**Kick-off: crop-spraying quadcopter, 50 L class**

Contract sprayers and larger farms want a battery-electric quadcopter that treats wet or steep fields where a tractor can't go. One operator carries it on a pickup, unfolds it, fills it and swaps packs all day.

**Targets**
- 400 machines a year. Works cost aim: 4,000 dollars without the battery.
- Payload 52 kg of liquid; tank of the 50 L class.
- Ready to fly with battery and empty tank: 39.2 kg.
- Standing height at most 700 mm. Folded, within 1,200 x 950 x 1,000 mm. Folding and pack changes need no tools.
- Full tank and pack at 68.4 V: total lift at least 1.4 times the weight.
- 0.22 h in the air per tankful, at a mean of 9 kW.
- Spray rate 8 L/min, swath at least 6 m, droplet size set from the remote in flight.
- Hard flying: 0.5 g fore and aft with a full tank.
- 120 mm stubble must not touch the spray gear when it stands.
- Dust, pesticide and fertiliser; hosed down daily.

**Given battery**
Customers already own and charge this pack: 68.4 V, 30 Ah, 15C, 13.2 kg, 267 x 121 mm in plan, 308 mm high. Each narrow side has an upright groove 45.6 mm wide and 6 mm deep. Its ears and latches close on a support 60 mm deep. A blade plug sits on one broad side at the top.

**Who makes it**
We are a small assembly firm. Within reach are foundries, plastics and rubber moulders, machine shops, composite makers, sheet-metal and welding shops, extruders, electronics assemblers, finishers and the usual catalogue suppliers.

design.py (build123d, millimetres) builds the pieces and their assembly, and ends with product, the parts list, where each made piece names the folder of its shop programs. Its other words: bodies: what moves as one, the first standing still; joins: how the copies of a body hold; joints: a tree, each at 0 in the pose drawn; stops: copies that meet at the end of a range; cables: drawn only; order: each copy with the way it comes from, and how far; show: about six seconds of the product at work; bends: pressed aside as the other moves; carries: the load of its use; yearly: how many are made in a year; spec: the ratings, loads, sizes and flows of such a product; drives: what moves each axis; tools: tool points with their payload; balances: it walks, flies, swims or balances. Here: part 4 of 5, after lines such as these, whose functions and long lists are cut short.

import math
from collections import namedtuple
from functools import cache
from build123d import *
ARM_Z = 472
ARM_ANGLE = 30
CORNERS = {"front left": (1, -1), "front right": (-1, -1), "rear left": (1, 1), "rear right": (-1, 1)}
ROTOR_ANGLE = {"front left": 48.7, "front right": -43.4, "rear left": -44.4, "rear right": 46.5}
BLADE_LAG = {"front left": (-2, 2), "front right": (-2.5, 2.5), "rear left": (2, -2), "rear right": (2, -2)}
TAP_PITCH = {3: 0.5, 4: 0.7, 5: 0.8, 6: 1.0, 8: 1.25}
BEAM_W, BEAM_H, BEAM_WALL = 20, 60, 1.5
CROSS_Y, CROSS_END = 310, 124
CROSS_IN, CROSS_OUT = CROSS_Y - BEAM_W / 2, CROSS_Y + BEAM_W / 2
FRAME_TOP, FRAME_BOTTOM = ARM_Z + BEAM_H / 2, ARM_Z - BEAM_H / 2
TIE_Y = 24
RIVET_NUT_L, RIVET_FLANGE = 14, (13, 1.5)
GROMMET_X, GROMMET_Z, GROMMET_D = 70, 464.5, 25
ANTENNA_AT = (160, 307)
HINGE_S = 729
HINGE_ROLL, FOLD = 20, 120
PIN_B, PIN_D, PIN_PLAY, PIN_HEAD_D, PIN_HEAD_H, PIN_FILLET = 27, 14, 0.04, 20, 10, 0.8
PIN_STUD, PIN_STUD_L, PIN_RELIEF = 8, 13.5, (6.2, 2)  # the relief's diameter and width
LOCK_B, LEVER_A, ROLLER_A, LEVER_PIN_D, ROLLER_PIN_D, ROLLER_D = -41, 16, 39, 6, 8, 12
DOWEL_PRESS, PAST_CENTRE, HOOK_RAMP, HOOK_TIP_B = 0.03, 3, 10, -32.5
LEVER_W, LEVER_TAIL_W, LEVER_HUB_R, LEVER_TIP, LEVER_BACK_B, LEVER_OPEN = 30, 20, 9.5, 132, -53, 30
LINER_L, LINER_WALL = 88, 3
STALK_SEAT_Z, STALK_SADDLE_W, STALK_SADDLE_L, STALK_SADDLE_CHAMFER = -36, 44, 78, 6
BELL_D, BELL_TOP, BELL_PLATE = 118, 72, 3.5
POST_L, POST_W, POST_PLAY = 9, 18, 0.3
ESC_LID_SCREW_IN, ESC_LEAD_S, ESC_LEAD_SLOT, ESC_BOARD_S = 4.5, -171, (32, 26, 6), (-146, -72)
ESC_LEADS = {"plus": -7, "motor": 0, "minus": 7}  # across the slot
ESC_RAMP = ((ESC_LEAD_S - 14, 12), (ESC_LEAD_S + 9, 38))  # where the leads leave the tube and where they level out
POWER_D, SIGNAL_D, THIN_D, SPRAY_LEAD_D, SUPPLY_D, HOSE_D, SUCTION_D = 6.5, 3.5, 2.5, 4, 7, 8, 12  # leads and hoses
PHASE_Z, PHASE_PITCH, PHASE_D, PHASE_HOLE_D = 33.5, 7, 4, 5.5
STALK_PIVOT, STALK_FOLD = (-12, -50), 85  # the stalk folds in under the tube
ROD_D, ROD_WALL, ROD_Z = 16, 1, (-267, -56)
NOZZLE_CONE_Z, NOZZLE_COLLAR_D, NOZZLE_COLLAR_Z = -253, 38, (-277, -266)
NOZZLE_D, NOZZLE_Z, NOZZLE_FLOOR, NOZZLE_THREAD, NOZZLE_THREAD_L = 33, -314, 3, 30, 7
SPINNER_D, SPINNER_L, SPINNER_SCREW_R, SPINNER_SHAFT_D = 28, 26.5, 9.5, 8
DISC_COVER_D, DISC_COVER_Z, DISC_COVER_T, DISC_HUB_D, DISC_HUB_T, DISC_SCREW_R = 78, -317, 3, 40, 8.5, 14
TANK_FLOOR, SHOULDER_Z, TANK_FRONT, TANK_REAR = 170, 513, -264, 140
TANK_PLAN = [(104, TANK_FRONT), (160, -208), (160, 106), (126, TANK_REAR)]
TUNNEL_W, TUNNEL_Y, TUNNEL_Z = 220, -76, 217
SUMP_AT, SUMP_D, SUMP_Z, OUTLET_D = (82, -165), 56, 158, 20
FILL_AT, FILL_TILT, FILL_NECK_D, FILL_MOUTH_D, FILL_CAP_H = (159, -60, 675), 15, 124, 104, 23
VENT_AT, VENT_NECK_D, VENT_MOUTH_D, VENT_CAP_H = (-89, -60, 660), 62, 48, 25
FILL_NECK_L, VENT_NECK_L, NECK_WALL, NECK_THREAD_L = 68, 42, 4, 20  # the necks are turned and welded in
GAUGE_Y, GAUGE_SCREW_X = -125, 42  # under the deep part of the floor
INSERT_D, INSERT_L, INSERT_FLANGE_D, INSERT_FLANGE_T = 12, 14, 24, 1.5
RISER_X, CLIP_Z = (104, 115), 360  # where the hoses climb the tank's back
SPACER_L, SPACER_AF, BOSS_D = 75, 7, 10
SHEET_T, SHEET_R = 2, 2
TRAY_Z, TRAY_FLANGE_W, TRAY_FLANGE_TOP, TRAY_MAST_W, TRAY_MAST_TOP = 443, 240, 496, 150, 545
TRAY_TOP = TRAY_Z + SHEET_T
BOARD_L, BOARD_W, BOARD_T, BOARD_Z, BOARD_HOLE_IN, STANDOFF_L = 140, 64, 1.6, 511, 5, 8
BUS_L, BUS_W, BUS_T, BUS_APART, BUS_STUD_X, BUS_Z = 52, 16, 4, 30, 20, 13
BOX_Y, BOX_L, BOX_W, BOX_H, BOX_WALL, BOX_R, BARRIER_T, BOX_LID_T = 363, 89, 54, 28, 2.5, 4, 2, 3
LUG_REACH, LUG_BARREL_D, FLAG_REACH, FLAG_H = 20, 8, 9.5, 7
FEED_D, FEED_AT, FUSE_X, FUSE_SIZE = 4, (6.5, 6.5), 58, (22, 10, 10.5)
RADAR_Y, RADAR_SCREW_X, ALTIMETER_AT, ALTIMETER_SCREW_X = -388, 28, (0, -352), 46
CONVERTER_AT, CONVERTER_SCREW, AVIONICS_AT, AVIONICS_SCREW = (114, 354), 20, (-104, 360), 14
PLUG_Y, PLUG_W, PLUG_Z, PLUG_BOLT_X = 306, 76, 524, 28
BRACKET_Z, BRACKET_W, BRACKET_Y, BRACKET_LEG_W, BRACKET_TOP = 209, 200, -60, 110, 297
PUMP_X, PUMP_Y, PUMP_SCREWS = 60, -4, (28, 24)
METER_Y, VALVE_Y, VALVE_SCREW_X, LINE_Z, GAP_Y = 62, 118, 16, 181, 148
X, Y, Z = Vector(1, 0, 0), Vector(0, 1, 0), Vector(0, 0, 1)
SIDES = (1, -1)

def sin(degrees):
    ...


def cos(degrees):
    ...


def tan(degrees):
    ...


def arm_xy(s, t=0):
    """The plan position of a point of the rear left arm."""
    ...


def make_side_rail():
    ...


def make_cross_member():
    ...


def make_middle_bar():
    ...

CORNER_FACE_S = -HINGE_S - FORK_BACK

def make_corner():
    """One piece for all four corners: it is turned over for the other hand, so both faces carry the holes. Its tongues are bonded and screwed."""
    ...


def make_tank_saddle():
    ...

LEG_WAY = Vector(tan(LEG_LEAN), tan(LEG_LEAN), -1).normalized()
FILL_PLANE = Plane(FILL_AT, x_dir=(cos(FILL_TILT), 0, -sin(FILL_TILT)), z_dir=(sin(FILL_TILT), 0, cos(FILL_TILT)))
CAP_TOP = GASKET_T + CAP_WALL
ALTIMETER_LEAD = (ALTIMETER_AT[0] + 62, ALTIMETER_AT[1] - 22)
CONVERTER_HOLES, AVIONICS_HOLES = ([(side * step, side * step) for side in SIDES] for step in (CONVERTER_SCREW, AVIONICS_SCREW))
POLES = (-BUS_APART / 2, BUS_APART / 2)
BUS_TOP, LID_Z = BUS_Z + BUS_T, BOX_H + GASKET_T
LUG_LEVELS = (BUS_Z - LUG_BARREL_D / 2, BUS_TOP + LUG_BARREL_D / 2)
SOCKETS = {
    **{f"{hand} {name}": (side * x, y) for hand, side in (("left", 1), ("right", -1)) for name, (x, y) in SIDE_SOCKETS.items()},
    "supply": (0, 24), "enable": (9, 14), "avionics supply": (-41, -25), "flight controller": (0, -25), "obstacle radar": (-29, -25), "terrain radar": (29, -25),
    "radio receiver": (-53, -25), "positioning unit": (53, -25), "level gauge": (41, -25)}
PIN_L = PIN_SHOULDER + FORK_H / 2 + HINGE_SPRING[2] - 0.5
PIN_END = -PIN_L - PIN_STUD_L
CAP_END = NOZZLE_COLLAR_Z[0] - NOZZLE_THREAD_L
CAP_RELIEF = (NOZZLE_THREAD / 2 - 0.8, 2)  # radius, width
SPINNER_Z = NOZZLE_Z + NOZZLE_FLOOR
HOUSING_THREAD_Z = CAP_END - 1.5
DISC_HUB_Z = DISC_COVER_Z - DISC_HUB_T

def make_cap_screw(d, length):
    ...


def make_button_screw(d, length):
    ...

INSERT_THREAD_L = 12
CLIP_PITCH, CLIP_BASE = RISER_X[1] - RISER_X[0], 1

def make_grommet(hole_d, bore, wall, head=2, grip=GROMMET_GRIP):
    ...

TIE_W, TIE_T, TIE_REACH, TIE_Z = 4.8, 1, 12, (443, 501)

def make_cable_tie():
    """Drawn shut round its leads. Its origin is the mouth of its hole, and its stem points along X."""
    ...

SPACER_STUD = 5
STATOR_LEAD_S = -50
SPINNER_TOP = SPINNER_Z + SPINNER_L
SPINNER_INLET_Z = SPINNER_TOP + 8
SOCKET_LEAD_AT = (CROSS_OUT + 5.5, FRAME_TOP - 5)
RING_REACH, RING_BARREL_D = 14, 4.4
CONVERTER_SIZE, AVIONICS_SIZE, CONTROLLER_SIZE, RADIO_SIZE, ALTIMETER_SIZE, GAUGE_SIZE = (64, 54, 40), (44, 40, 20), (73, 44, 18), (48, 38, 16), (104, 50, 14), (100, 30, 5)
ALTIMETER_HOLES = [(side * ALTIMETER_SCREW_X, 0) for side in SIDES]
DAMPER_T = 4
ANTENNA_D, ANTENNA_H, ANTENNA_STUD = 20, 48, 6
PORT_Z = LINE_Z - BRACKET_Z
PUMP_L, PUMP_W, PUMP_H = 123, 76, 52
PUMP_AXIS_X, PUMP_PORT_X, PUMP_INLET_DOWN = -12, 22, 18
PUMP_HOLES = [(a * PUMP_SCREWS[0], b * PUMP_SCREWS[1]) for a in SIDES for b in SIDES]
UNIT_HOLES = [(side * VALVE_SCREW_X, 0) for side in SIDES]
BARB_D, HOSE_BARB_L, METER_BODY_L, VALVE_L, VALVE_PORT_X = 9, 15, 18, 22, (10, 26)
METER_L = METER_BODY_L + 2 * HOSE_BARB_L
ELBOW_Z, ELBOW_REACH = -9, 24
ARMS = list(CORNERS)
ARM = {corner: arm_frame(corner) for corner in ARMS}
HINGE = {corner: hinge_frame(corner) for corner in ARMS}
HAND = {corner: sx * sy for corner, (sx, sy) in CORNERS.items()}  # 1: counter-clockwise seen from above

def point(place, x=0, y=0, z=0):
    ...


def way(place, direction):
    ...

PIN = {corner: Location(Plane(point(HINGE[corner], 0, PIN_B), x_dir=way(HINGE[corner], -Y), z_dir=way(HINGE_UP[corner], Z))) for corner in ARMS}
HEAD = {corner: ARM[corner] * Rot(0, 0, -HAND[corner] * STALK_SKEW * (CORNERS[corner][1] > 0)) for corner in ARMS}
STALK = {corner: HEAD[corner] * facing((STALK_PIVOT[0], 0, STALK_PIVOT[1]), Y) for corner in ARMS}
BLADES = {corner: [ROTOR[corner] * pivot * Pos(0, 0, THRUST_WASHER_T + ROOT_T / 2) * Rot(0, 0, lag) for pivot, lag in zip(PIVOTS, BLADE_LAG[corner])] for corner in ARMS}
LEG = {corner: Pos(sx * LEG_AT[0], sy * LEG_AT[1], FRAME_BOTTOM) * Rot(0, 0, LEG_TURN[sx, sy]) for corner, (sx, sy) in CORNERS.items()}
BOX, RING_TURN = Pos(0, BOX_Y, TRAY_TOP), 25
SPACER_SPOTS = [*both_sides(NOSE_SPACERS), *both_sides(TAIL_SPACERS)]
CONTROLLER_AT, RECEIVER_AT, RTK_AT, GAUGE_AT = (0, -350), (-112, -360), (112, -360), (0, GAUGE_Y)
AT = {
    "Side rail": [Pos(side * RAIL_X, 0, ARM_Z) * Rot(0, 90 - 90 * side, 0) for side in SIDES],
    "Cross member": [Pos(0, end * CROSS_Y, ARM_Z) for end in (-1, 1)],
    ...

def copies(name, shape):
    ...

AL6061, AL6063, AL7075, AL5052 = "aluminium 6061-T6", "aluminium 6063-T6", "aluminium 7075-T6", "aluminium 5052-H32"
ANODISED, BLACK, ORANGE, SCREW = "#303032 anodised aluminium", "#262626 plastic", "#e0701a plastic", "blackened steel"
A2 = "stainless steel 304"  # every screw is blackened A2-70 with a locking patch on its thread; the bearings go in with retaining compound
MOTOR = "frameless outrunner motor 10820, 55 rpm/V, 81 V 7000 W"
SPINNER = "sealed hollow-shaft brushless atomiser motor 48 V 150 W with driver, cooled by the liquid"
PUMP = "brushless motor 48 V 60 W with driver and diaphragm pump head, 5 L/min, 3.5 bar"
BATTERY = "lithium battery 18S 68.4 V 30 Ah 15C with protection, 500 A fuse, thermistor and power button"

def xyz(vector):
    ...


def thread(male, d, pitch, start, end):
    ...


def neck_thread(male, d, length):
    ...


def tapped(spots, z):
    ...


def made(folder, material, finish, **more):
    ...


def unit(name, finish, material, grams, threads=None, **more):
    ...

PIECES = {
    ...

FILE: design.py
    "Rail screw": {"bought": "ISO7380 M5x10", "material": A2, "finish": SCREW},
    "Bar screw": {"bought": "ISO4762 M5x12", "material": A2, "finish": SCREW},
    "Tray screw": {"bought": "ISO7380 M5x16", "material": A2, "finish": SCREW},
    "Grommet": unit("sleeve grommet 25 x 22 x 22", "black rubber", "rubber EPDM", 3),
    "Cable tie": unit("push-mount cable tie 200 x 4.8 for a 5.5 hole", BLACK, "PA6", 1.2, flexible=True),
    "Tank saddle": made("tank_saddle", AL6063, ANODISED),
    "Saddle screw": {"bought": "ISO4762 M4x6", "material": A2, "finish": SCREW},
    "Tank pad": made("tank_pad", "rubber EPDM", "black rubber"),
    "Battery guide": made("battery_guide", AL6063, ANODISED),
    "Guide screw": {"bought": "ISO7380 M5x10", "material": A2, "finish": SCREW},
    "Leg socket": made("leg_socket", "aluminium A356", "#2c2c2e paint"),
    "Leg screw": {"bought": "ISO4762 M6x16", "material": A2, "finish": SCREW},
    "Skid": made("skid", AL6061, "#2c2c2e paint"),
    "Skid bolt": {"bought": "ISO4762 M5x40", "material": A2, "finish": SCREW},
    "Skid nut": {"bought": "ISO7040 M5"},
    "Hinge fork": made("hinge_fork", AL7075, ANODISED),
    "Fork screw": {"bought": "ISO7380 M5x14", "material": A2, "finish": SCREW},
    "Arm socket": made("arm_socket", AL7075, ANODISED),
    "Hinge bush": unit("wrapped bronze flanged bush 14 x 16 x 17", "bronze", "phosphor bronze", 8.4),
    "Lower bush": unit("wrapped bronze bush 14 x 16 x 15", "bronze", "phosphor bronze", 6.2),
    "Hinge shim": made("hinge_shim", "stainless steel 304", "stainless steel"),
    "Stop screw": {"bought": "ISO4026 M6x12", "material": A2, "finish": SCREW},
    "Friction washer": unit("friction washer 28 x 20.2 x 2, moulded lining", "#4a3f35 plastic", "bakelite", 1.1),
    "Hinge pin": made("hinge_pin", "stainless steel 420", "stainless steel", threads=[thread(True, PIN_STUD, TAP_PITCH[PIN_STUD], (0, 0, -PIN_L - PIN_RELIEF[1]), (0, 0, PIN_END))]),
    "Pin key": unit("spring pin ISO 8752 4 x 14", "stainless steel", "stainless spring steel 301", 0.9),
    "Pin sleeve": made("pin_sleeve", "stainless steel 303", "stainless steel"),
    "Hinge spring": unit("disc spring washer 28 x 14.2 x 1.5, set to 2300 N", SCREW, "spring steel", 5.4),
    "Pin washer": unit("large washer ISO 7093 M8", SCREW, A2, 6.2),
    "Pin nut": {"bought": "ISO7040 M8", "material": A2, "finish": SCREW},
    "Lock lever": made("lock_lever", AL7075, ANODISED),
    "Lever pin": unit("hardened dowel pin ISO 8734 6 x 60", "stainless steel", "stainless steel 420", 13),
    "Roller pin": unit("hardened dowel pin ISO 8734 8 x 50", "stainless steel", "stainless steel 420", 19.5),
    "Lock roller": unit("bronze bush 8 x 12 x 30, free to turn on its pin", "bronze", "phosphor bronze", 16.5),
    "Catch arm": made("catch_arm", AL5052, "#d8cf2a anodised aluminium"),
    "Pad screw": {"bought": "ISO7380 M3x6", "material": A2, "finish": SCREW},
    "Lock catch": made("lock_catch", "acetal (POM)", "#d8cf2a plastic", flexible=True),
    "Catch screw": {"bought": "ISO7380 M3x5", "material": A2, "finish": SCREW},
    "Tube screw": {"bought": "ISO7380 M5x22", "material": A2, "finish": SCREW},
    "Arm tube": unit("carbon fibre tube 50 x 46 x 757, cut and drilled", "#2e2e2e plastic", "carbon fibre", 350),
    "Tube liner": made("tube_liner", AL6061, ANODISED),
    "Tube plug": made("tube_plug", "PA6", BLACK),
    "Motor saddle": made("motor_saddle", AL6063, ANODISED),
    "Stalk saddle": made("stalk_saddle", AL6063, ANODISED),
    "Stalk grommet": unit("sleeve grommet 18 x 15 x 18", "black rubber", "rubber EPDM", 2),
    "Motor bolt": {"bought": "ISO4762 M5x70", "material": A2, "finish": SCREW},
    "Motor base": made("motor_base", AL6061, ANODISED),
    "Stator": unit(MOTOR, "copper", "electrical steel M270-35A", 860),
    "Bearing outer ring": {"bought": "BEARING 6002"},
    "Bearing inner ring": {"bought": "BEARING 6002"},
    "Bearing spacer": made("bearing_spacer", "stainless steel 303", "stainless steel"),
    "Motor shaft": made("motor_shaft", "stainless steel 303", "stainless steel"),
    "Motor bell": made("motor_bell", AL6061, ANODISED),
    "Magnet ring": unit(MOTOR, ANODISED, "steel", 246),
    "Thrust plate": made("thrust_plate", "stainless steel 304", "stainless steel"),
    "Thrust screw": {"bought": "ISO7380 M6x12", "material": A2, "finish": SCREW},
    "Rotor hub": made("rotor_hub", AL7075, ANODISED),
    "Hub screw": {"bought": "ISO4762 M5x18", "material": A2, "finish": SCREW},
    "Pivot bush": made("pivot_bush", "stainless steel 303", "stainless steel"),
    "Blade washer": unit("acetal thrust washer 12 x 26 x 1", BLACK, "acetal (POM)", 0.6),
    "Wave washer": unit("wave spring washer 13 x 22, 400 N at 1 high", "stainless steel", "spring steel", 1),
    "Left blade": made("left_blade", "PA6-GF30", "#3c3c3a plastic"),
    "Right blade": made("right_blade", "PA6-GF30", "#3c3c3a plastic"),
    "Left spar": made("left_spar", "PA6-GF30", "#3c3c3a plastic"),
    "Right spar": made("right_spar", "PA6-GF30", "#3c3c3a plastic"),
    "Hub plate": made("hub_plate", AL7075, ANODISED),
    "Pivot screw": {"bought": "ISO10642 M8x30", "material": A2, "finish": SCREW},
    "Controller case": made("controller_case", AL6063, ANODISED),
    "Controller strap": made("controller_strap", AL6063, ANODISED),
    "Strap screw": {"bought": "ISO4762 M4x16", "material": A2, "finish": SCREW},
    "Phase grommet": unit("sleeve grommet 5.5 x 4.2 x 2.5", "black rubber", "silicone", 0.1),
    "Slot grommet": unit("oblong three-lead sealing grommet 32 x 26 x 10", "black rubber", "rubber EPDM", 2.2),
    "Power stage": unit("sensorless motor controller 81 V 200 A, potted, with screw terminals, PWM and CAN", BLACK, "aluminium", 110),
    "Lid gasket": made("lid_gasket", "silicone", "black rubber"),
    "Controller lid": made("controller_lid", AL6063, ANODISED),
    "Lid screw": {"bought": "ISO7380 M3x10", "material": A2, "finish": SCREW},
    "Stalk head": made("stalk_head", AL5052, ANODISED),
    "Head screw": {"bought": "ISO7380 M4x10", "material": A2, "finish": SCREW},
    "Stalk knuckle": made("stalk_knuckle", AL6063, ANODISED),
    "Stalk lining": unit("friction washer 15 x 5.2 x 2, moulded lining", "#4a3f35 plastic", "bakelite", 0.6),
    "Stalk bolt": {"bought": "ISO4762 M5x45", "material": A2, "finish": SCREW},
    "Stalk spring": unit("disc spring washer 15 x 5.2 x 0.7, set to 600 N", SCREW, "spring steel", 0.9),
    "Stalk washer": {"bought": "ISO7089 M5", "material": A2, "finish": SCREW},
    "Stalk nut": {"bought": "ISO7040 M5", "material": A2, "finish": SCREW},
    "Stalk sleeve": made("stalk_sleeve", "rubber EPDM", "black rubber"),
    "Stalk rod": made("stalk_rod", AL6061, ANODISED),
    "Atomiser cap": made("atomiser_cap", AL6061, ANODISED, threads=[thread(True, NOZZLE_THREAD, 1, (0, 0, NOZZLE_COLLAR_Z[0] - CAP_RELIEF[1]), (0, 0, CAP_END))]),
    "Atomiser housing": made("atomiser_housing", AL6061, ANODISED, threads=[thread(False, NOZZLE_THREAD, 1, (0, 0, NOZZLE_COLLAR_Z[0]), (0, 0, HOUSING_THREAD_Z))]),
    "Atomiser motor": unit(SPINNER, ANODISED, "aluminium", 60, [thread(False, 3, 0.5, (0, side * SPINNER_SCREW_R, SPINNER_Z), (0, side * SPINNER_SCREW_R, SPINNER_Z + 5)) for side in SIDES]),
    "Atomiser shaft": unit(SPINNER, "stainless steel", "stainless steel 316", 20, [thread(True, SPINNER_SHAFT_D, 1.25, (0, 0, DISC_COVER_Z), (0, 0, DISC_HUB_Z + 0.5))]),
    "Atomiser screw": {"bought": "ISO7380 M3x6", "material": A2, "finish": SCREW},
    "Disc cover": made("disc_cover", AL6061, ANODISED),
    "Spray disc": made("spray_disc", "acetal (POM)", BLACK),
    "Disc screw": {"bought": "ISO7380 M3x10", "material": A2, "finish": SCREW},
    "Tank": made("tank", "HDPE", "#e4e4e4 plastic"),
    "Tank insert": unit("flanged spin-weld tank boss 12 x 24, closed end, with moulded-in M5 nut", "#e4e4e4 plastic", "HDPE", 4, [thread(False, 5, 0.8, (0, 0, INSERT_FLANGE_T), (0, 0, INSERT_FLANGE_T - INSERT_THREAD_L))]),
    "Tank screw": {"bought": "ISO10642 M5x20", "material": A2, "finish": SCREW},
    "Rivet nut": unit("blind rivet nut M6 for a 9 hole", "stainless steel", A2, 4.5, [thread(False, 6, 1, (0, 0, 0), (0, 0, -RIVET_NUT_L))]),
    "Tank stay": made("tank_stay", AL6063, ANODISED),
    "Stay bolt": {"bought": "ISO7380 M6x16", "material": A2, "finish": SCREW},
    "Stay screw": {"bought": "ISO7380 M5x14", "material": A2, "finish": SCREW},
    "Hose clip": unit("weld-on twin clip for 8 mm hoses", "#e4e4e4 plastic", "HDPE", 1),
    "Tank outlet": unit("weld-in tank elbow 20 x 10 with push-on 100 mesh strainer", "#e4e4e4 plastic", "HDPE", 12),
    "Fill neck": made("fill_neck", "HDPE", "#e4e4e4 plastic", threads=neck_thread(True, FILL_NECK_D, NECK_THREAD_L)),
    "Vent neck": made("vent_neck", "HDPE", "#e4e4e4 plastic", threads=neck_thread(True, VENT_NECK_D, NECK_THREAD_L)),
    "Strainer": unit("basket strainer 104 x 70, 50 mesh", "stainless steel", "PP", 35),
    "Fill gasket": made("fill_gasket", "foam", "black rubber"),
    "Fill cap": made("fill_cap", "PP", "#3a3a3a plastic", threads=neck_thread(False, FILL_NECK_D, FILL_CAP_H - CAP_TOP)),
    "Breather": unit("duckbill valve for a 6 hole", "black rubber", "rubber FKM", 0.3),
    "Vent gasket": made("vent_gasket", "foam", "black rubber"),
    "Vent cap": made("vent_cap", "PP", "#f0f0f0 plastic", threads=neck_thread(False, VENT_NECK_D, VENT_CAP_H - CAP_TOP)),
    "Level gauge": unit("ultrasonic through-wall level gauge 5 V, 30 to 500 mm, with gel pad", BLACK, "ABS", 25),
    "Gauge screw": {"bought": "ISO7380 M5x12", "material": A2, "finish": SCREW},
    "Pump bracket": made("pump_bracket", AL5052, ANODISED),
    "Bracket screw": {"bought": "ISO7380 M5x10", "material": A2, "finish": SCREW},
    "Pump": unit(PUMP, BLACK, "PA6-GF30", 320, tapped(PUMP_HOLES, -7.5)),
    "Pump rotor": unit(PUMP, "stainless steel", "stainless steel 304", 68),
    "Flow meter": unit("turbine flow meter 0.5 to 6 L/min, 5 V", BLACK, "PA6-GF30", 35, tapped(UNIT_HOLES, -7.5)),
    "Twin valve": unit("twin solenoid shut-off valve 12 V 2 x 3 W, FKM", BLACK, "PA6-GF30", 110, tapped(UNIT_HOLES, -7.5)),
    "Pump screw": {"bought": "ISO7380 M4x8", "material": A2, "finish": SCREW},
    "Nose tray": made("nose_tray", AL5052, ANODISED),
    "Tray grommet": unit("sleeve grommet 8 x 4 x 2", "black rubber", "rubber EPDM", 0.2),
    "Tail tray": made("tail_tray", AL5052, ANODISED),
    "Standoff": {"bought": "STANDOFF M3x8"},
    "Hub board": made("hub_board", "FR4", "green"),
    "Board screw": {"bought": "ISO7380 M3x6", "material": A2, "finish": SCREW},
    "Damping pad": unit("self-adhesive damping pad 73 x 44 x 4", "grey foam", "foam", 3),
    "Flight controller": unit("flight controller 12 V 5 W with inertial sensors, barometer and compass", ANODISED, "aluminium", 87),
    "Radio receiver": unit("radio receiver 2.4 GHz 12 V 2 W with two built-in antennas", BLACK, "ABS", 40),
    "Positioning unit": unit("dual-antenna RTK receiver 12 V 2 W", ANODISED, "aluminium", 50),
    "Antenna": unit("helical satellite antenna with M4 stud", BLACK, "ABS", 18, [thread(True, 4, 0.7, (0, 0, 0), (0, 0, -ANTENNA_STUD))]),
    "Obstacle radar": unit("obstacle radar 77 GHz 12 V 3 W on bracket", BLACK, "PC", 110, tapped([(side * RADAR_SCREW_X, 0) for side in SIDES], 7.5)),
    "Terrain radar": unit("terrain radar 24 GHz 12 V 2 W", BLACK, "PC", 85, tapped(ALTIMETER_HOLES, 7.5)),
    "Converter": unit("DC converter 54-81 V to 48 V 1000 W, potted, with current limit and enable input", "aluminium", "aluminium", 260, tapped(CONVERTER_HOLES, 7.5)),
    "Avionics converter": unit("DC converter 54-81 V to 12 V 60 W, potted", "aluminium", "aluminium", 55, tapped(AVIONICS_HOLES, 7.5)),
    "Unit screw": {"bought": "ISO7380 M4x8", "material": A2, "finish": SCREW},
    "Spray fuse": unit("sealed in-line fuse holder with 25 A 80 V fuse", BLACK, "PA6 V0", 4),
    "Avionics fuse": unit("sealed in-line fuse holder with 3 A 80 V fuse", BLACK, "PA6 V0", 4),
    "Bus box": made("bus_box", "PC-ABS V0", BLACK),
    "Stud insert": {"bought": "INSERT M5x8"},
    "Lead grommet": unit("sealing grommet 9 x 6.5 x 2.5", "black rubber", "silicone", 0.2),
    "Feed grommet": unit("sleeve grommet 5.5 x 4.2 x 2.5", "black rubber", "silicone", 0.1),
    "Bus bar": made("bus_bar", "copper", "tin"),
    "Arm lug": unit("crimp lug 10 mm2 M5", "tin", "copper", 4),
    "Flag lug": unit("angled twin crimp lug 2 x 10 mm2 M5", "tin", "copper", 8),
    "Lug screw": {"bought": "ISO4762 M5x14", "material": A2, "finish": SCREW},
    "Flag screw": {"bought": "ISO4762 M5x14", "material": A2, "finish": SCREW},
    "Ring terminal": unit("crimp ring terminal 2.5 mm2 M5", "tin", "copper", 1),
    "Lug nut": {"bought": "ISO7040 M5"},
    "Bus gasket": made("bus_gasket", "foam", "black rubber"),
    "Bus lid": made("bus_lid", "PC V0", BLACK),
    "Lid grommet": unit("sealing grommet 9 x 6.5 x 3", "black rubber", "silicone", 0.2),
    "Box screw": {"bought": "ISO4762 M4x45", "material": A2, "finish": SCREW},
    "Box nut": {"bought": "ISO10511 M4"},
    "Battery socket": unit("sealed blade battery socket 100 V 500 A with floating contacts and precharge", BLACK, "PA6-GF30 V0", 150, [thread(False, 5, 0.8, (side * PLUG_BOLT_X, CROSS_Y, FRAME_TOP), (side * PLUG_BOLT_X, CROSS_Y, FRAME_TOP + 13)) for side in SIDES]),
    "Socket bolt": {"bought": "ISO4762 M5x12", "material": A2, "finish": SCREW},
    "Nose cover": made("nose_cover", "ASA", ORANGE),
    "Tail cover": made("tail_cover", "ASA", ORANGE),
    "Cover insert": {"bought": "INSERT M4x6"},
    "Cover spacer": unit("hexagon spacer M4 x 75, male and female", "aluminium", "aluminium", 8, [thread(True, 4, 0.7, (0, 0, SPACER_L), (0, 0, SPACER_L + SPACER_STUD)), thread(False, 4, 0.7, (0, 0, 0), (0, 0, 10))]),
    "Cover screw": {"bought": "ISO7380 M4x10", "material": A2, "finish": SCREW},
    "Battery case": unit(BATTERY, "#9a9a9a paint", "aluminium", 12300),
    "Battery foot": unit(BATTERY, BLACK, "PC-ABS V0", 200),
    "Battery head": unit(BATTERY, "#4a4a4c plastic", "PC-ABS V0", 700),
}


def every(*names):
    return [f"{name}-{k + 1}" for name in names for k in range(len(AT[name]))]


def share(name, k, shares):
    """The copies of a piece that belong to the k-th of so many like groups."""
    count = len(AT[name]) // shares
    return every(name)[k * count:(k + 1) * count]


def of(corner, *names):
    return [copy for name in names for copy in share(name, ARMS.index(corner), len(ARMS))]


def one(corner, name):
    return of(corner, name)[0]


def blades(corner, piece="blade"):
    alike = [other for other in ARMS if HAND[other] == HAND[corner]]
    return share(f"Left {piece}" if HAND[corner] > 0 else f"Right {piece}", alike.index(corner), 2)


BODIES = {"frame": every("Side rail")}
for c in ARMS:
    BODIES[f"{c} arm"] = of(c, "Arm socket", "Hinge bush", "Lower bush", "Stop screw", "Roller pin", "Lock roller", "Catch arm", "Pad screw", "Lock catch", "Catch screw", "Tube screw",
                            "Arm tube", "Tube liner", "Tube plug", "Motor saddle", "Stalk saddle", "Stalk grommet", "Motor bolt", "Motor base", "Stator", "Bearing outer ring",
                            "Controller case", "Controller strap", "Strap screw", "Phase grommet", "Slot grommet", "Power stage", "Lid gasket", "Controller lid", "Lid screw",
                            "Stalk head", "Head screw", "Stalk bolt", "Stalk spring", "Stalk washer", "Stalk nut")
    BODIES[f"{c} lever"] = of(c, "Lock lever")
    BODIES[f"{c} rotor"] = of(c, "Bearing inner ring", "Bearing spacer", "Motor shaft", "Motor bell", "Magnet ring", "Thrust plate", "Thrust screw", "Rotor hub", "Hub screw", "Pivot bush",
                              "Blade washer", "Wave washer", "Hub plate", "Pivot screw")
    BODIES[f"{c} stalk"] = of(c, "Stalk knuckle", "Stalk lining", "Stalk sleeve", "Stalk rod", "Atomiser cap", "Atomiser housing", "Atomiser motor", "Atomiser screw")
    BODIES[f"{c} disc"] = of(c, "Atomiser shaft", "Disc cover", "Spray disc", "Disc screw")
    BODIES.update({f"{c} blade {k + 1}": list(pair) for k, pair in enumerate(zip(blades(c), blades(c, "spar")))})
PUMPS = ["left pump", "right pump"]
BODIES.update({name: [copy] for name, copy in zip(PUMPS, every("Pump rotor"))})

BLADE_STOP = 90 + math.degrees(math.atan((POST_PLAY - 0.2) / (POST_W / 2 - 1)))
BLADE_SPLAY = 12


def parked(corner):
    """Joint values with the lock open, the blades laid back along the arm, and the stalk folded in under the tube."""
    sx, sy = CORNERS[corner]
    across = math.degrees(math.atan2(sy * sin(ARM_ANGLE), sx * cos(ARM_ANGLE))) + 90 - ROTOR_ANGLE[corner]
    turn = (across + 90) % 180 - 90
    first = 90 if round((across - turn) / 180) % 2 == 0 else -90
    return {f"{corner} lock": LEVER_OPEN, f"{corner} rotor": round(turn + (sx * BLADE_SPLAY if sy < 0 else 0), 2), f"{corner} stalk": STALK_FOLD,
            **{f"{corner} blade {k + 1}": side * first - BLADE_LAG[corner][k] for k, side in enumerate(SIDES)}}


def hinge(name, on, moves, at, axis, **more):
    return {"name": name, "type": "hinge", "on": on, "moves": moves, "at": xyz(at), "axis": xyz(axis), **more}


JOINTS, STOPS, DRIVES, JOINS = [], [], [], []
for c in ARMS:
    arm, end = f"{c} arm", CORNERS[c][1]
    # The lock holds an arm open; anywhere else the friction washer holds it, with 14 N m against the 8 of its weight.
    JOINTS += [
        hinge(f"{c} lock", "frame", f"{c} lever", point(HINGE[c], LEVER_A, LOCK_B), way(HINGE[c], -Z), range=[0, LEVER_OPEN], holds_by=of(c, "Lock catch", "Lock lever")),
        hinge(f"{c} fold", "frame", arm, point(HINGE[c], 0, PIN_B), way(HINGE[c], Z), range=[0, FOLD], after=parked(c), holds_by=of(c, "Friction washer", "Arm socket")),
        hinge(f"{c} rotor", arm, f"{c} rotor", point(ARM[c], z=BELL_TOP), Z),
        *(hinge(f"{c} blade {k + 1}", f"{c} rotor", f"{c} blade {k + 1}", BLADES[c][k].position, Z, range=[round(limit * BLADE_STOP - BLADE_LAG[c][k], 2) for limit in (-1, 1)],
                holds_by=[of(c, "Blade washer")[2 * k + 1], blades(c)[k]]) for k in range(2)),
        hinge(f"{c} stalk", arm, f"{c} stalk", STALK[c].position, way(HEAD[c], Y), range=[0, STALK_FOLD], holds_by=[one(c, "Stalk lining"), one(c, "Stalk head")]),
        hinge(f"{c} atomiser", f"{c} stalk", f"{c} disc", point(ARM[c], z=NOZZLE_Z), Z)]
    STOPS += [
        {"joint": f"{c} lock", "at": 0, "between": of(c, "Lock lever", "Lock roller")},
        {"joint": f"{c} lock", "at": LEVER_OPEN, "between": of(c, "Lock lever", "Hinge fork")},
        {"joint": f"{c} fold", "at": 0, "between": of(c, "Stop screw", "Hinge shim")},
        {"joint": f"{c} fold", "at": FOLD, "between": of(c, "Arm socket", "Hinge fork")},
        {"joint": f"{c} stalk", "at": 0, "between": of(c, "Stalk knuckle", "Stalk head")},
        {"joint": f"{c} stalk", "at": STALK_FOLD, "between": [one(c, "Stalk knuckle"), of(c, "Head screw")[-1]]}]
    # An atomiser's share of the rated 8 L/min asks 0.09 N m at 14000 rpm. Its driver holds it to 4 A, so it gives its peak only at lower speed.
    DRIVES += [
        {"joint": f"{c} rotor", "by": of(c, "Stator", "Magnet ring"), "rated": 14, "peak": 21, "speed": 3050 * 6},
        {"joint": f"{c} atomiser", "by": of(c, "Atomiser motor", "Atomiser shaft"), "rated": 0.1, "peak": 0.2, "speed": 14000 * 6}]
    JOINS += [[*of(c, a, b), how] for a, b, how in (
        ("Hinge fork", "Corner", "glue"), ("Hinge shim", "Hinge fork", "glue"), ("Friction washer", "Hinge fork", "glue"), ("Pin key", "Hinge pin", "press"),
        ("Lever pin", "Hinge fork", "press"), ("Roller pin", "Arm socket", "press"), ("Hinge bush", "Arm socket", "press"), ("Lower bush", "Arm socket", "press"),
        ("Arm tube", "Arm socket", "glue"), ("Tube liner", "Arm tube", "glue"), ("Tube plug", "Arm tube", "glue"), ("Stator", "Motor base", "glue"), ("Motor shaft", "Motor bell", "press"),
        ("Magnet ring", "Motor bell", "press"), ("Power stage", "Controller case", "glue"), ("Stalk rod", "Stalk knuckle", "glue"), ("Stalk sleeve", "Stalk rod", "press"),
        ("Stalk rod", "Atomiser cap", "glue"), ("Stalk grommet", "Stalk saddle", "press"), ("Slot grommet", "Controller case", "press"))]
    JOINS += [[copy, one(c, host), how] for name, host, how in (("Bearing outer ring", "Motor base", "press"), ("Phase grommet", "Controller case", "press"), ("Stalk lining", "Stalk knuckle", "glue"))
              for copy in of(c, name)]
    JOINS += [[one(c, "Corner"), beam, "glue"] for beam in (f"Side rail-{SIDES.index(CORNERS[c][0]) + 1}", f"Cross member-{1 if end < 0 else 2}")]
    JOINS += [[one(c, "Controller strap"), one(c, "Arm tube"), "clamp"], [one(c, "Controller case"), one(c, "Arm tube"), "clamp"]]
    JOINS += [[blade, spar, "overmould"] for blade, spar in zip(blades(c), blades(c, "spar"))]
for name, place, pump, rotor in zip(PUMPS, AT["Pump"], every("Pump"), every("Pump rotor")):
    JOINTS.append(hinge(name, "frame", name, point(place, PUMP_AXIS_X, 0, PORT_Z), Y))
    DRIVES.append({"joint": name, "by": [pump, rotor], "rated": 0.15, "peak": 0.3, "speed": 3600 * 6})
# The brass inserts are set in hot, the standoffs are clinched, and the three avionics units and the fuse holders stick on foam tape
JOINS += [
    *([pad, saddle, "glue"] for pad, saddle in zip(every("Tank pad"), every("Tank saddle"))),
    *([copy, f"Cross member-{k + 1}", "press"] for k in range(2) for copy in share("Grommet", k, 2)),
    *([copy, f"Side rail-{k + 1}", "snap"] for k in range(2) for copy in share("Cable tie", k, 2)),
    *([copy, "Tank-1", "weld"] for copy in every("Fill neck", "Vent neck", "Tank outlet", "Tank insert", "Hose clip")),
    *([copy, "Cross member-1", "crimp"] for copy in every("Rivet nut")),
    ["Breather-1", "Fill cap-1", "press"],
    *([copy, "Nose tray-1", "press"] for copy in every("Standoff", "Tray grommet")),
    *([copy, "Nose cover-1" if y < 0 else "Tail cover-1", "press"] for copy, (_, y) in zip(every("Cover insert"), SPACER_SPOTS)),
    *([copy, "Nose tray-1", "glue"] for copy in every("Damping pad", "Radio receiver", "Positioning unit")),
    ["Flight controller-1", "Damping pad-1", "glue"],
    *([copy, "Tail tray-1", "glue"] for copy in every("Spray fuse", "Avionics fuse")),
    *([copy, "Bus box-1", "press"] for copy in every("Stud insert", "Lead grommet", "Feed grommet")),
    *([copy, "Bus lid-1", "press"] for copy in every("Lid grommet")),
    *(["Battery head-1", copy, "snap"] for copy in every("Battery guide"))]


def put(copies, come_from=None, travel=40):
    return {"put": copies, **({"from": xyz(come_from), "travel": travel} if come_from else {})}


def drive_in(copies, travel=40):
    """Steps for screws and pins that each come along their own axis, those that lie alike in one step."""
    steps = {}
    for copy in copies:
        name, _, number = copy.rpartition("-")
        steps.setdefault(tuple(xyz(way(AT[name][int(number) - 1], Z))), []).append(copy)
    return [put(alike, Vector(axis), travel) for axis, alike in steps.items()]


def group(name, steps, come_from, travel):
    return [{"group": name, "steps": steps}, put([f"@{name}"], come_from, travel)]


def side_steps(k):
    """A rail with its two corners."""
    front, rear = (corner for corner in ARMS if CORNERS[corner][0] == SIDES[k])
    return [put(share("Side rail", k, 2)), put(of(front, "Corner"), -Y, 50), put(of(rear, "Corner"), Y, 50), *drive_in(share("Rail screw", k, 2))]


def skid_steps(k):
    steps = [put(share("Skid", k, 2))]
    for corner in (corner for corner in ARMS if CORNERS[corner][0] == SIDES[k]):
        steps += [put(of(corner, "Leg socket"), way(LEG[corner], -LEG_WAY), 70), *drive_in(of(corner, "Skid bolt", "Skid nut"), 50)]
    return steps


def motor_steps(c):
    lower, upper = zip(of(c, "Bearing outer ring"), of(c, "Bearing inner ring"))
    bell = [put(of(c, "Motor bell")), put(of(c, "Motor shaft"), Z, 45), put(of(c, "Magnet ring"), -Z, 40)]
    return [put(of(c, "Motor base")), put(list(lower), -Z, 25), put(of(c, "Bearing spacer"), Z, 20), put(list(upper), Z, 20), put(of(c, "Stator"), Z, 40),
            *group(f"{c} bell", bell, Z, 40), put(of(c, "Thrust plate"), -Z, 15), *drive_in(of(c, "Thrust screw"))]


def stalk_steps(c):
    return [put(of(c, "Atomiser housing")), put(of(c, "Atomiser motor", "Atomiser shaft"), Z, 55), *drive_in(of(c, "Atomiser screw")), put(of(c, "Disc cover"), -Z, 15),
            put(of(c, "Spray disc"), -Z, 15), *drive_in(of(c, "Disc screw")), put(of(c, "Atomiser cap"), Z, 20), put(of(c, "Stalk rod"), Z, 25), put(of(c, "Stalk sleeve"), Z, 100),
            put(of(c, "Stalk knuckle"), Z, 25), *drive_in(of(c, "Stalk lining"), 10)]


def arm_steps(c):
    out, along_pin = way(ARM[c], X), way(PIN[c], Z)
    return [put(of(c, "Arm socket")), *drive_in(of(c, "Hinge bush", "Lower bush", "Stop screw"), 20), put(of(c, "Lock roller"), way(HINGE[c], -Y), 20), put(of(c, "Roller pin"), along_pin, 60),
            put(of(c, "Arm tube"), out, 60), *drive_in(of(c, "Tube screw")),
            put(of(c, "Catch arm"), way(HINGE[c], -Y), 25), *drive_in(of(c, "Pad screw")), put(of(c, "Lock catch"), way(HINGE[c], -Y), 20), *drive_in(of(c, "Catch screw")),
            put(of(c, "Tube liner"), out, 110), put(of(c, "Motor saddle"), Z, 25), *group(f"{c} motor", motor_steps(c), Z, 30),
            put(of(c, "Stalk saddle"), -Z, 25), *drive_in(of(c, "Motor bolt"), 80), put(of(c, "Tube plug"), out, 25),
            put(of(c, "Controller case"), Z, 30), put(of(c, "Phase grommet"), -out, 10), put(of(c, "Controller strap"), -Z, 40), *drive_in(of(c, "Strap screw")), put(of(c, "Slot grommet"), Z, 35),
            put(of(c, "Power stage"), Z, 25), put(of(c, "Lid gasket"), Z, 10), put(of(c, "Controller lid"), Z, 10), *drive_in(of(c, "Lid screw")),
            put(of(c, "Stalk head"), -Z, 20), *drive_in(of(c, "Head screw")), put(of(c, "Stalk grommet"), -Z, 45), *group(f"{c} atomiser", stalk_steps(c), -Z, 35),
            *drive_in(of(c, "Stalk bolt"), 50), *(step for name in ("Stalk spring", "Stalk washer", "Stalk nut") for step in drive_in(of(c, name), 15))]


def hang_arm_steps(c):
    along_pin = way(PIN[c], Z)
    pin = [put(of(c, "Hinge pin")), put(of(c, "Pin key"), way(PIN[c], X), 15)]
    return [*group(f"{c} arm", arm_steps(c), way(ARM[c], X), 60), *group(f"{c} pin", pin, along_pin, 80), put(of(c, "Pin sleeve"), -along_pin, 25),
            *drive_in(of(c, "Hinge spring"), 15), *drive_in(of(c, "Pin washer"), 15), *drive_in(of(c, "Pin nut"), 15),
            put(of(c, "Lock lever"), way(HINGE[c], X * sin(PAST_CENTRE) - Y * cos(PAST_CENTRE)), 35), put(of(c, "Lever pin"), along_pin, 70)]


def rotor_steps(c):
    washers = of(c, "Blade washer")
    return [put(of(c, "Rotor hub"), Z, 20), *drive_in(of(c, "Hub screw")), put(of(c, "Pivot bush"), Z, 20), put(washers[0::2], Z, 20),
            *(step for blade, spar in zip(blades(c), blades(c, "spar")) for step in group(blade.lower(), [put([spar]), put([blade], Z, 30)], Z, 30)),
            put(washers[1::2], Z, 10), put(of(c, "Wave washer"), Z, 10), put(of(c, "Hub plate"), Z, 10), *drive_in(of(c, "Pivot screw"))]


def cover_steps(k):
    near = [n for n, (_, y) in enumerate(SPACER_SPOTS) if (y > 0) == bool(k)]
    inserts, spacers, screws = ([every(name)[n] for n in near] for name in ("Cover insert", "Cover spacer", "Cover screw"))
    name = ("Nose cover", "Tail cover")[k]
    return [*group(name.lower(), [put(every(name)), put(inserts, -Z, 90), put(spacers, -Z, 90)], Z, 130), *drive_in(screws)]


UNIT_SCREWS = [share("Unit screw", k, 4) for k in range(4)]
NOSE_STEPS = [put(every("Nose tray")), put(every("Standoff"), Y, 15), put(every("Tray grommet"), Z, 10), put(every("Terrain radar"), -Z, 15), *drive_in(UNIT_SCREWS[0])]

BOX_STEPS = [put(every("Bus box")), put(every("Stud insert"), Z, 25), *drive_in(every("Lead grommet"), 10), *drive_in(every("Feed grommet"), 10), put(share("Arm lug", 0, 2), Z, 30),
             *(step for k in range(2) for step in group(f"bus bar {k + 1}", [
                 put(share("Bus bar", k, 2)), put(share("Flag lug", k, 2), Z, 15), *drive_in(share("Flag screw", k, 2)),
                 *(put([terminal], -Z, 15) for terminal in share("Ring terminal", k, 2)), *drive_in(share("Lug nut", k, 2))], Z, 30)),
             put(share("Arm lug", 1, 2), Z, 20), *drive_in(every("Lug screw")), put(every("Bus gasket"), Z, 10)]
TAIL_STEPS = [put(every("Tail tray")), *group("bus box", BOX_STEPS, Z, 60), *group("bus lid", [put(every("Bus lid")), put(every("Lid grommet"), Z, 10)], Z, 15),
              *drive_in(every("Box screw", "Box nut"), 50), put(every("Spray fuse", "Avionics fuse"), Z, 30)]
TANK_STEPS = [put(every("Tank")), *drive_in(every("Tank insert"), 15), put(every("Tank outlet"), -Z, 35), put(every("Hose clip"), Y, 10),
              put(every("Fill neck"), FILL_PLANE.z_dir, 40), put(every("Vent neck"), Z, 25), put(every("Strainer"), FILL_PLANE.z_dir, 80),
              put(every("Fill gasket"), FILL_PLANE.z_dir, 10), put(every("Fill cap"), FILL_PLANE.z_dir, 30), put(every("Breather"), FILL_PLANE.z_dir, 20),
              put(every("Vent gasket"), Z, 10), put(every("Vent cap"), Z, 30)]
PUMP_STEPS = [put(every("Pump bracket")), *(put([pump, rotor], -Z, 20) for pump, rotor in zip(every("Pump"), every("Pump rotor"))),
              put(every("Flow meter", "Twin valve"), -Z, 20), *drive_in(every("Pump screw"))]
ORDER = [
    *side_steps(0), put(every("Cross member"), -X, 50), *group("right side", side_steps(1), -X, 50), *drive_in(every("Rivet nut")),
    *group("nose tray", NOSE_STEPS, -Y, 30), *group("tail tray", TAIL_STEPS, Y, 30), *drive_in(every("Tray screw"), 20),
    *(put(share("Grommet", k, 2), end * Y, 30) for k, end in enumerate(SIDES)), *(put(share("Cable tie", k, 2), -side * X, 15) for k, side in enumerate(SIDES)),
    *(step for c in ARMS for step in (put(of(c, "Hinge fork"), way(ARM[c], X), 40), *drive_in(of(c, "Fork screw")), put(of(c, "Hinge shim", "Friction washer"), way(ARM[c], X), 50))),
    *(step for k in range(2) for step in group(f"skid {k + 1}", skid_steps(k), -Z, 30)), *drive_in(every("Leg screw"), 20),
    put(every("Tank saddle"), Z, 70), *drive_in(every("Saddle screw")), put(every("Tank pad"), Z, 15),
    put(every("Battery guide"), Z, 70), *drive_in(every("Guide screw"), 60),
    put(every("Battery socket"), Z, 30), *drive_in(every("Socket bolt"), 80), put(every("Converter", "Avionics converter"), Z, 60), *drive_in([*UNIT_SCREWS[2], *UNIT_SCREWS[3]]),
    put(every("Damping pad"), Z, 20), put(every("Flight controller"), Z, 20), put(every("Radio receiver", "Positioning unit"), Z, 60),
    put(every("Hub board"), -Y, 20), *drive_in(every("Board screw"), 15), put(every("Obstacle radar"), Z, 30), *drive_in(UNIT_SCREWS[1]), put(every("Antenna"), Z, 20),
    *(step for c in ARMS for step in hang_arm_steps(c)),
    *cover_steps(0), *cover_steps(1),
    *group("tank", TANK_STEPS, Z, 465), put(every("Middle bar"), Z, 240), *drive_in(every("Bar screw")), *drive_in(every("Tank screw")),
    put(every("Tank stay"), -Z, 40), *drive_in(every("Stay screw", "Stay bolt"), 20),
    put(every("Level gauge"), -Z, 20), *drive_in(every("Gauge screw"), 20),
    *group("pump set", PUMP_STEPS, -Z, 130), *drive_in(every("Bracket screw")),
    *(step for c in ARMS for step in rotor_steps(c)),
    put(every("Battery case", "Battery foot", "Battery head"), Z, 330)]

# Supply rails
#   68.4 V, 190 A at lift-off, 130 A in the mean and 413 A for seconds: the fused battery, blade socket, two 10 mm2 leads a pole, the two bus bars, and a
#     10 mm2 pair on lugs of its own to each motor controller (held to 100 A). Each controller feeds its motor through three 6 mm2 phase leads (125 A peak).
#     A four-core lead brings it the throttle pulse (1050 to 1950 microseconds) and takes its reports back over CAN.
#   12 V avionics, 1.2 A of 5: a 3 A fuse beside the bus box, the avionics converter, and a two-core lead to the hub board. It feeds flight controller, radio,
#     positioning unit and, behind fuse F8, both radars (four cores with CAN). Nothing wet hangs on it. Through a diode the spray side's 12 V backs up all but the radars.
#   48 V spray, 15 A rated and 21 A at the drivers' limits: a 25 A fuse beside the bus box, the converter, and a 2 x 2.5 mm2 lead with two enable cores to the hub board.
#     Fuses F1 to F6 there feed the two pumps (1.3 A each) and four atomisers (3.1 A each). Each has its own driver and a lead with the speed signal.
#   12 V spray, 1 A of 3, made on the hub board behind fuse F7: the four valve coils (0.25 A each, switched by Q1 to Q4).
#   5 V, 0.1 A, made from that: both flow meters (through the valves' leads, which fork at the board into two plugs) and the level gauge.
# On the hub board each rail has ways of its own in each size of socket, so a lead in the wrong socket never meets another rail. The four throttle plugs are keyed apart.
# The motors are sensorless and have no brakes. The remote's stop disarms: the controllers coast and the spray converter shuts down. The battery's button cuts all.
# Each hose is drawn up to its barb, without its ear clip; each lead up to its socket, without its plug; and each bundle without its braided sleeve
RED, DARK, HOSE = "red silicone", "black rubber", "#202020 plastic"
BEND_DIAMETERS = 3.4


def stations(body, corners, d):
    """Points and directions along straight runs between these corners, which are rounded to the cable's bending radius."""
    corners, radius = [Vector(corner) for corner in corners], BEND_DIAMETERS * d
    ways = [(b - a).normalized() for a, b in zip(corners, corners[1:])]
    row = [(corners[0], ways[0])]
    for corner, before, after in zip(corners[1:], ways, ways[1:]):
        turn = before.get_angle(after)
        inward = (after - before * cos(turn)).normalized()
        centre, steps = corner - before * radius * tan(turn / 2) + inward * radius, math.ceil(turn / 31)
        row += [(centre + (before * sin(a) - inward * cos(a)) * radius, before * cos(a) + inward * sin(a)) for k in range(steps + 1) for a in [turn * k / steps]]
    row.append((corners[-1], ways[-1]))
    return [[body, xyz(at), xyz(heading)] for k, (at, heading) in enumerate(row) if k == 0 or (at - row[k - 1][0]).length > 0.3]


def cable(d, finish, *runs):
    """Each run is a body and the corners on it, or ready stations."""
    return {"d": d, "finish": finish, "through": [station for run in runs for station in (stations(*run, d) if isinstance(run, tuple) else run)]}


def mirrored(sx, sy, corners):
    return [(sx * x, sy * y, z) for x, y, z in corners]


def on_arm(corner, *spots):
    return mirrored(*CORNERS[corner], [(*arm_xy(s, t * CORNERS[corner][1]), ARM_Z + z) for s, t, z in spots])


# Lanes side by side: (t, z) in the hinges and tubes; (x, z) between tank and rail; (x, z) from the middle of a grommet
TUBE_LANE = {"plus": (-6.5, 5), "minus": (7, 3), "motor": (0.5, 9), "atomiser": (-7.5, -1.5), "hose": (-1, -7.5)}
SIDE_LANE = {"plus": (169.5, 496), "minus": (169.5, 489), "supply": (169, 482), "rear motor": (171, 476.5), "rear atomiser": (171, 472.5),
             "level gauge": (171, 464), "valve": (170.5, 460), "pump": (170.5, 455.5), "hose": (168.5, 449)}
NOSE_LANE = {"rear motor": (0.5, 8), "rear atomiser": (-4, 7), "supply": (-6.5, 0.5), "front motor": (7, 3), "front atomiser": (7, -2),
             "valve": (2, -6.5), "pump": (-3.5, -6.5), "level gauge": (0, 0)}
PLUG_LOOP_Y = {"rear motor": 350, "front motor": 355, "valve": 360, "pump": 369, "front atomiser": 374, "rear atomiser": 354, "supply": 361, "level gauge": 379}
MOUTH_S, HINGE_CLEAR, PAIR = CORNER_FACE_S - 44, 58, 3.5
SLACK_R, SLACK_PITCH, SLACK_TURNS = 10, 105, 4  # the bundle is laid in a spiral, which pays out 55 as the arm folds
SLACK_S = HINGE_CLEAR - HINGE_S
PLUG_FACE_Y = -CROSS_OUT - STANDOFF_L - BOARD_T - 5
TANK_CORNER_Y, CLIP_Y = TANK_PLAN[1][1], TANK_REAR + CLIP_BASE + HOSE_D / 2


def into_hinge(corner, lane):
    return on_arm(corner, (MOUTH_S, *TUBE_LANE[lane]), (-HINGE_S - HINGE_CLEAR + 20, *TUBE_LANE[lane]))


def spiral(corner, lane):
    def spot(turns):
        r = SLACK_R * sin(90 * min(1, 1.5 * turns, 1.5 * (SLACK_TURNS - turns))) ** 2
        return Vector(on_arm(corner, (SLACK_S + turns * SLACK_PITCH, TUBE_LANE[lane][0] + r * cos(360 * turns), TUBE_LANE[lane][1] + r * sin(360 * turns)))[0])
    return [[f"{corner} arm", xyz(spot(k / 8)), xyz((spot(k / 8 + 0.01) - spot(k / 8 - 0.01)).normalized())] for k in range(8 * SLACK_TURNS + 1)]


def to_controller(corner, lane):
    """The rest of the way: up through the slot in the tube to the power stage."""
    start, t, (low, high) = SLACK_S + SLACK_TURNS * SLACK_PITCH + 4, ESC_LEADS[lane], ESC_RAMP
    spots = [(start, *TUBE_LANE[lane]), (start + 10, *TUBE_LANE[lane]), (start + 45, t, low[1]), (low[0], t, low[1]), (high[0], t, high[1]), (ESC_BOARD_S[0], t, high[1])]
    return spiral(corner, lane), (f"{corner} arm", on_arm(corner, *spots))


def to_atomiser(corner, lane, high, s, s_end, end_z):
    """The rest of the way: between the motor bolts, down past the stalk's bolt, and inside the rod."""
    start = SLACK_S + SLACK_TURNS * SLACK_PITCH + 4
    tube = [(start, *TUBE_LANE[lane]), (ESC_LEAD_S + 20, *TUBE_LANE[lane]), (-LINER_L, 0, high), (s, 0, high), (s, 0, STALK_SEAT_Z + 4)]
    stalk = [(s, 0, ROD_Z[1] - 8), (s, 0, ROD_Z[0]), (s_end, 0, end_z)]
    return spiral(corner, lane), (f"{corner} arm", on_arm(corner, *tube)), (f"{corner} stalk", on_arm(corner, *stalk))


def socket_spot(name):
    return (SOCKETS[name][0], PLUG_FACE_Y, BOARD_Z + SOCKETS[name][1])


def from_board(socket, lane, sx, turn_y):
    """From a socket of the hub board, in a loop, back through the grommet to where the lead turns outward."""
    (x, y, z), loop = socket_spot(socket), -PLUG_LOOP_Y[lane]
    dx, dz = NOSE_LANE[lane]
    return [(x, y, z), (x, loop, z), *mirrored(sx, 1, [(GROMMET_X + dx, loop, GROMMET_Z + dz), (GROMMET_X + dx, turn_y, GROMMET_Z + dz)])]


def along_tank(socket, lane, sx, clear):
    """From the hub board round the tank's front corner, so far clear of it, into the lane beside the rail."""
    x, z = SIDE_LANE[lane]
    front_y, slant = TANK_FRONT - 8 - clear, TANK_PLAN[1][0] - TANK_CORNER_Y + 8 + clear
    return [*from_board(socket, lane, sx, front_y), *mirrored(sx, 1, [(slant + front_y, front_y, GROMMET_Z + NOSE_LANE[lane][1]), (x, x - slant, z)]), *through_ties(lane, sx, 1)]


def through_ties(lane, sx, sy):
    """Along the rail toward the front (sy = -1) or the rear, drawn in by its two ties."""
    x, z = SIDE_LANE[lane]
    tied = (x + 3, max(z, TIE_Z[0] + TIE_T + HOSE_D / 2 + 1))
    return mirrored(sx, sy, [(x, -TIE_Y - 36, z), (tied[0], -TIE_Y - 10, tied[1]), (tied[0], TIE_Y + 10, tied[1]), (x, TIE_Y + 36, z)])


def from_bus(sx, pole, level):
    """From a lug, straight through the wall of the bus box, and through the tail's grommet to where the lead turns outward."""
    y, z, side = BOX_Y + POLES[pole], TRAY_TOP + LUG_LEVELS[level], SIDES[1 - pole]
    x, lane_z = GROMMET_X + side * PAIR, GROMMET_Z + SIDES[1 - level] * PAIR
    return mirrored(sx, 1, [(BUS_STUD_X + LUG_REACH, y, z), (x, y, z), (x, y - 28, lane_z), (x, CROSS_IN - 15.5 + side * PAIR, lane_z)])


CABLES = []
for c, (sx, sy) in CORNERS.items():
    end, hand = c.split()
    for pole, (lane, finish, turn_x) in enumerate((("plus", RED, 146), ("minus", DARK, 153))):
        run, (x, z) = from_bus(sx, pole, sy > 0), SIDE_LANE[lane]
        _, y, low = run[-1]
        forward = [(turn_x, y, low), (turn_x, 250, low), (x - 9 + 7 * pole, 195, z - 6 * pole), (x, 160, z), *through_ties(lane, 1, -1), (x, TANK_CORNER_Y - 5, z),
                   *[(157, -238, z - 6), (155, -258, ARM_Z + TUBE_LANE[lane][1])] * (1 - pole)]
        run += mirrored(sx, 1, [(104, y, low), (135, y, ARM_Z + TUBE_LANE[lane][1])] if sy > 0 else forward)
        CABLES.append(cable(POWER_D, finish, ("frame", [*run, *into_hinge(c, lane)]), *to_controller(c, lane)))
    for lane, rest, clear, inboard in (("motor", to_controller(c, "motor"), 13, 161), ("atomiser", to_atomiser(c, "atomiser", 15, 4.5, 7.5, SPINNER_TOP), 8, 156)):
        socket, name, level = f"{hand} {end} {lane}", f"{end} {lane}", ARM_Z + TUBE_LANE[lane][1]
        if sy > 0:
            x, z = SIDE_LANE[name]
            over_bar = [(x, 102, z), (inboard, 122, z), (inboard, 138, z + 18), (inboard, 156, z + 18), (140, 200, z), (140, 232, z), (inboard - 6, 252, level + 3)]
            run = [*along_tank(socket, name, sx, clear), *mirrored(sx, 1, over_bar)]
        else:
            run = [*from_board(socket, name, sx, 12 - CROSS_IN), *mirrored(sx, 1, [(112, 12 - CROSS_IN, level), (140, 26 - CROSS_IN, level + 8 * (lane == "motor"))])]
        CABLES.append(cable(SIGNAL_D, DARK, ("frame", [*run, *into_hinge(c, lane)]), *rest))
    riser, (x, z), up_x = (sx * PUMP_X + VALVE_PORT_X[(sx * sy < 0)], GAP_Y, LINE_Z + 16), SIDE_LANE["hose"], RISER_X[sy < 0]
    rise = ([(up_x, GAP_Y, 320), (up_x, CLIP_Y, 348), (up_x, CLIP_Y, 420), (150, CLIP_Y, 440), (150, 185, 450), (158, 248, 450)] if sy > 0 else
            [(up_x, GAP_Y, 310), (up_x, CLIP_Y, 348), (up_x, CLIP_Y, 392), (141, CLIP_Y, 416), (x - 1, 116, 438), (x, 90, z), *through_ties("hose", 1, -1), (x, TANK_CORNER_Y - 26, z)])
    CABLES.append(cable(HOSE_D, HOSE, ("frame", [riser, Vector(riser) + Z * 14, *mirrored(sx, 1, rise), *into_hinge(c, "hose")]), *to_atomiser(c, "hose", 9, -1.5, 0, SPINNER_INLET_Z)))
    CABLES += [cable(PHASE_D, DARK, (f"{c} arm", on_arm(c, (ESC_BOARD_S[1], k * PHASE_PITCH, PHASE_Z), (STATOR_LEAD_S, k * PHASE_PITCH, PHASE_Z)))) for k in (-1, 0, 1)]

for sx, hand in zip(SIDES, ("left", "right")):
    x, line_x, inlet_z = sx * PUMP_X, sx * PUMP_X + PUMP_PORT_X, LINE_Z - PUMP_INLET_DOWN
    outlet, inlet = Vector(sx * SUMP_AT[0], SUMP_AT[1] + ELBOW_REACH, SUMP_Z + ELBOW_Z), Vector(line_x, PUMP_Y - PUMP_L / 2, inlet_z)
    CABLES += [
        cable(SUCTION_D, HOSE, ("frame", [outlet, outlet + Y * 20, inlet - Y * 20, inlet])),
        cable(SUCTION_D, HOSE, ("frame", [(line_x, PUMP_Y + 20, LINE_Z), (line_x, METER_Y - METER_L / 2, LINE_Z)])),
        cable(SUCTION_D, HOSE, ("frame", [(line_x, METER_Y + METER_L / 2, LINE_Z), (line_x, VALVE_Y - VALVE_L / 2 - HOSE_BARB_L, LINE_Z)])),
        cable(THIN_D, DARK, ("frame", [(x + 8, VALVE_Y - VALVE_L / 2, LINE_Z + 8), (x + 8, METER_Y + METER_BODY_L / 2, LINE_Z + 8)]))]
    for lane, down_x, low, rest in (("pump", 19, LINE_Z + 16, [(sx * 19, 84), (x + PUMP_AXIS_X, 84), (x + PUMP_AXIS_X, PUMP_Y + 50)]),
                                    ("valve", 10, LINE_Z + 4, [(sx * 10, VALVE_Y), (x + (-21 if sx > 0 else 36), VALVE_Y)])):
        lane_x, z = SIDE_LANE[lane]
        behind = mirrored(sx, 1, [(lane_x, 108, z), (lane_x - 40, GAP_Y, z - 4), (down_x, GAP_Y, z - 4), (down_x, GAP_Y, low)])
        CABLES.append(cable(SPRAY_LEAD_D, DARK, ("frame", [*along_tank(f"{hand} {lane}", lane, sx, 5 if lane == "pump" else 11), *behind, *((*spot, low) for spot in rest)])))
    valve_loop, meter_loop = (from_board(f"{hand} {socket}", "valve", sx, 0) for socket in ("valve", "meter"))
    CABLES.append(cable(THIN_D, DARK, ("frame", [*meter_loop[:2], (Vector(valve_loop[1]) + Vector(valve_loop[2])) / 2])))  # the valve lead's fork to the meter's plug

# The gauge's lead crosses the tank's back, drops behind the pump bracket and runs forward under it between the pumps
GAUGE_LEAD_Z = (446, BRACKET_Z - 4, TANK_FLOOR - GAUGE_SIZE[2] / 2)
GAUGE_LEAD = [(SIDE_LANE["level gauge"][0], 100, SIDE_LANE["level gauge"][1]), (158, 116, SIDE_LANE["level gauge"][1]), (128, TANK_REAR + 3, GAUGE_LEAD_Z[0]), (0, TANK_REAR + 3, GAUGE_LEAD_Z[0]),
              (0, GAP_Y, BRACKET_TOP), (0, GAP_Y, GAUGE_LEAD_Z[1]), (0, BRACKET_Y, GAUGE_LEAD_Z[1]), (0, TUNNEL_Y + 4, GAUGE_LEAD_Z[2]), (0, GAUGE_Y + GAUGE_SIZE[1] / 2, GAUGE_LEAD_Z[2])]
OVER_CORNER, UNIT_TOP = FRAME_TOP + 8, TRAY_TOP + RADIO_SIZE[2]
SUPPLY_LEAD = [(SIDE_LANE["supply"][0], 104, SIDE_LANE["supply"][1]), (154, 128, 489), (141, 152, 490), (141, 222, 490), (149, 252, 495), (149, 280, OVER_CORNER), (149, 300, OVER_CORNER)]
CABLES.append(cable(THIN_D, DARK, ("frame", [*along_tank("level gauge", "level gauge", 1, 10), *GAUGE_LEAD])))
for k, (socket, d, at, size) in enumerate((("supply", SUPPLY_D, CONVERTER_AT, CONVERTER_SIZE), ("avionics supply", SIGNAL_D, AVIONICS_AT, AVIONICS_SIZE))):
    sx = SIDES[k]
    top, face, feed_z = (at[0] + sx * 14, at[1] - 8), at[0] - sx * size[0] / 2, TRAY_TOP + FEED_AT[1]
    CABLES.append(cable(d, DARK, ("frame", [*along_tank(socket, "supply", sx, 2), *mirrored(sx, 1, SUPPLY_LEAD), (*top, OVER_CORNER), (*top, TRAY_TOP + size[2])])))
    for pole, finish in enumerate((RED, DARK)):
        y, terminal = BOX_Y - SIDES[pole] * FEED_AT[0], AT["Ring terminal"][2 * pole + k]
        barrel, turn = (point(terminal, reach, 0, RING_BARREL_D / 2) for reach in (RING_REACH, (BUS_APART / 2 - FEED_AT[0]) / sin(RING_TURN)))
        out = [barrel, turn, (sx * 34, y, feed_z), (sx * (FUSE_X - FUSE_SIZE[0] / 2 + 3 * pole), y, feed_z)]
        runs = [[*out, (sx * 64, y, TRAY_TOP + 3), (face, y, TRAY_TOP + 3)]] if pole else [out, [(sx * (FUSE_X + FUSE_SIZE[0] / 2), y, TRAY_TOP + 3), (face, y, TRAY_TOP + 3)]]
        CABLES += [cable(FEED_D, finish, ("frame", run)) for run in runs]
for y, finish, x in zip(POLES, (RED, DARK), (16, PAIR)):
    CABLES += [cable(POWER_D, finish, ("frame", [(side * x, *SOCKET_LEAD_AT), (side * FLAG_REACH, BOX_Y + y, SOCKET_LEAD_AT[1]), (side * FLAG_REACH, BOX_Y + y, TRAY_TOP + BUS_TOP + FLAG_H)])) for side in SIDES]
for name, d, corners in (
        *((name, SPRAY_LEAD_D, [(None, -358, TRAY_TOP + DAMPER_T + CONTROLLER_SIZE[2]), (None, -358, None)]) for name in ("flight controller", "left controls", "right controls")),
        ("obstacle radar", THIN_D, [(None, RADAR_Y - 3, None)]),
        ("terrain radar", THIN_D, [(ALTIMETER_SIZE[0] / 2, ALTIMETER_LEAD[1], TRAY_Z - 7), (*ALTIMETER_LEAD, TRAY_Z - 7), (*ALTIMETER_LEAD, TRAY_Z + 11), (None, ALTIMETER_LEAD[1] - 4, None)]),
        *((name, THIN_D, [(0.9 * x, y, UNIT_TOP), (0.9 * x, y, None), (0.7 * x, PLUG_FACE_Y - 9, None), (None, PLUG_FACE_Y - 9, None)]) for name, (x, y) in (("radio receiver", RECEIVER_AT), ("positioning unit", RTK_AT)))):
    plug = socket_spot(name)
    CABLES.append(cable(d, DARK, ("frame", [*([fixed if v is None else v for v, fixed in zip(corner, plug)] for corner in corners), plug])))
for side, x in zip(SIDES, (RTK_AT[0] + 12, RTK_AT[0] + 2)):
    level = FRAME_TOP + 10
    CABLES.append(cable(THIN_D, DARK, ("frame", [(side * (ANTENNA_AT[0] - ANTENNA_D / 2), -ANTENNA_AT[1], level), (x, -ANTENNA_AT[1], level), (x, RTK_AT[1] + 8, level), (x, RTK_AT[1] + 8, UNIT_TOP)])))


SPRAYING = {**{f"{c} rotor": HAND[c] * 1440 + parked(c)[f"{c} rotor"] for c in ARMS}, **{f"{c} atomiser": -2880 for c in ARMS}, **{name: 1440 for name in PUMPS}}
SHOW = [
    {"move": SPRAYING, "seconds": 3, "steady": True},
    {"move": {joint: value for c in ARMS for joint, value in parked(c).items() if joint != f"{c} rotor"}, "seconds": 1},
    {"move": {f"{c} fold": FOLD for c in ARMS if CORNERS[c][1] < 0}, "seconds": 1},
    {"move": {f"{c} fold": FOLD for c in ARMS if CORNERS[c][1] > 0}, "seconds": 1}]

if __name__ == "__main__":
    assembly = Compound(children=[
        *copies("Side rail", make_side_rail()),  # Side rail
        *copies("Cross member", make_cross_member()),  # Cross member
        *copies("Middle bar", make_middle_bar()),  # Middle bar
        *copies("Corner", make_corner()),  # Corner
        *copies("Rail screw", make_button_screw(5, 10)),  # Rail screw
        *copies("Bar screw", make_cap_screw(5, 12)),  # Bar screw
        *copies("Tray screw", make_button_screw(5, 16)),  # Tray screw
        *copies("Grommet", make_grommet(GROMMET_D, GROMMET_D - 3, BEAM_W + SHEET_T)),  # Grommet
        *copies("Cable tie", make_cable_tie()),  # Cable tie
        *copies("Tank saddle", make_tank_saddle()),  # Tank saddle
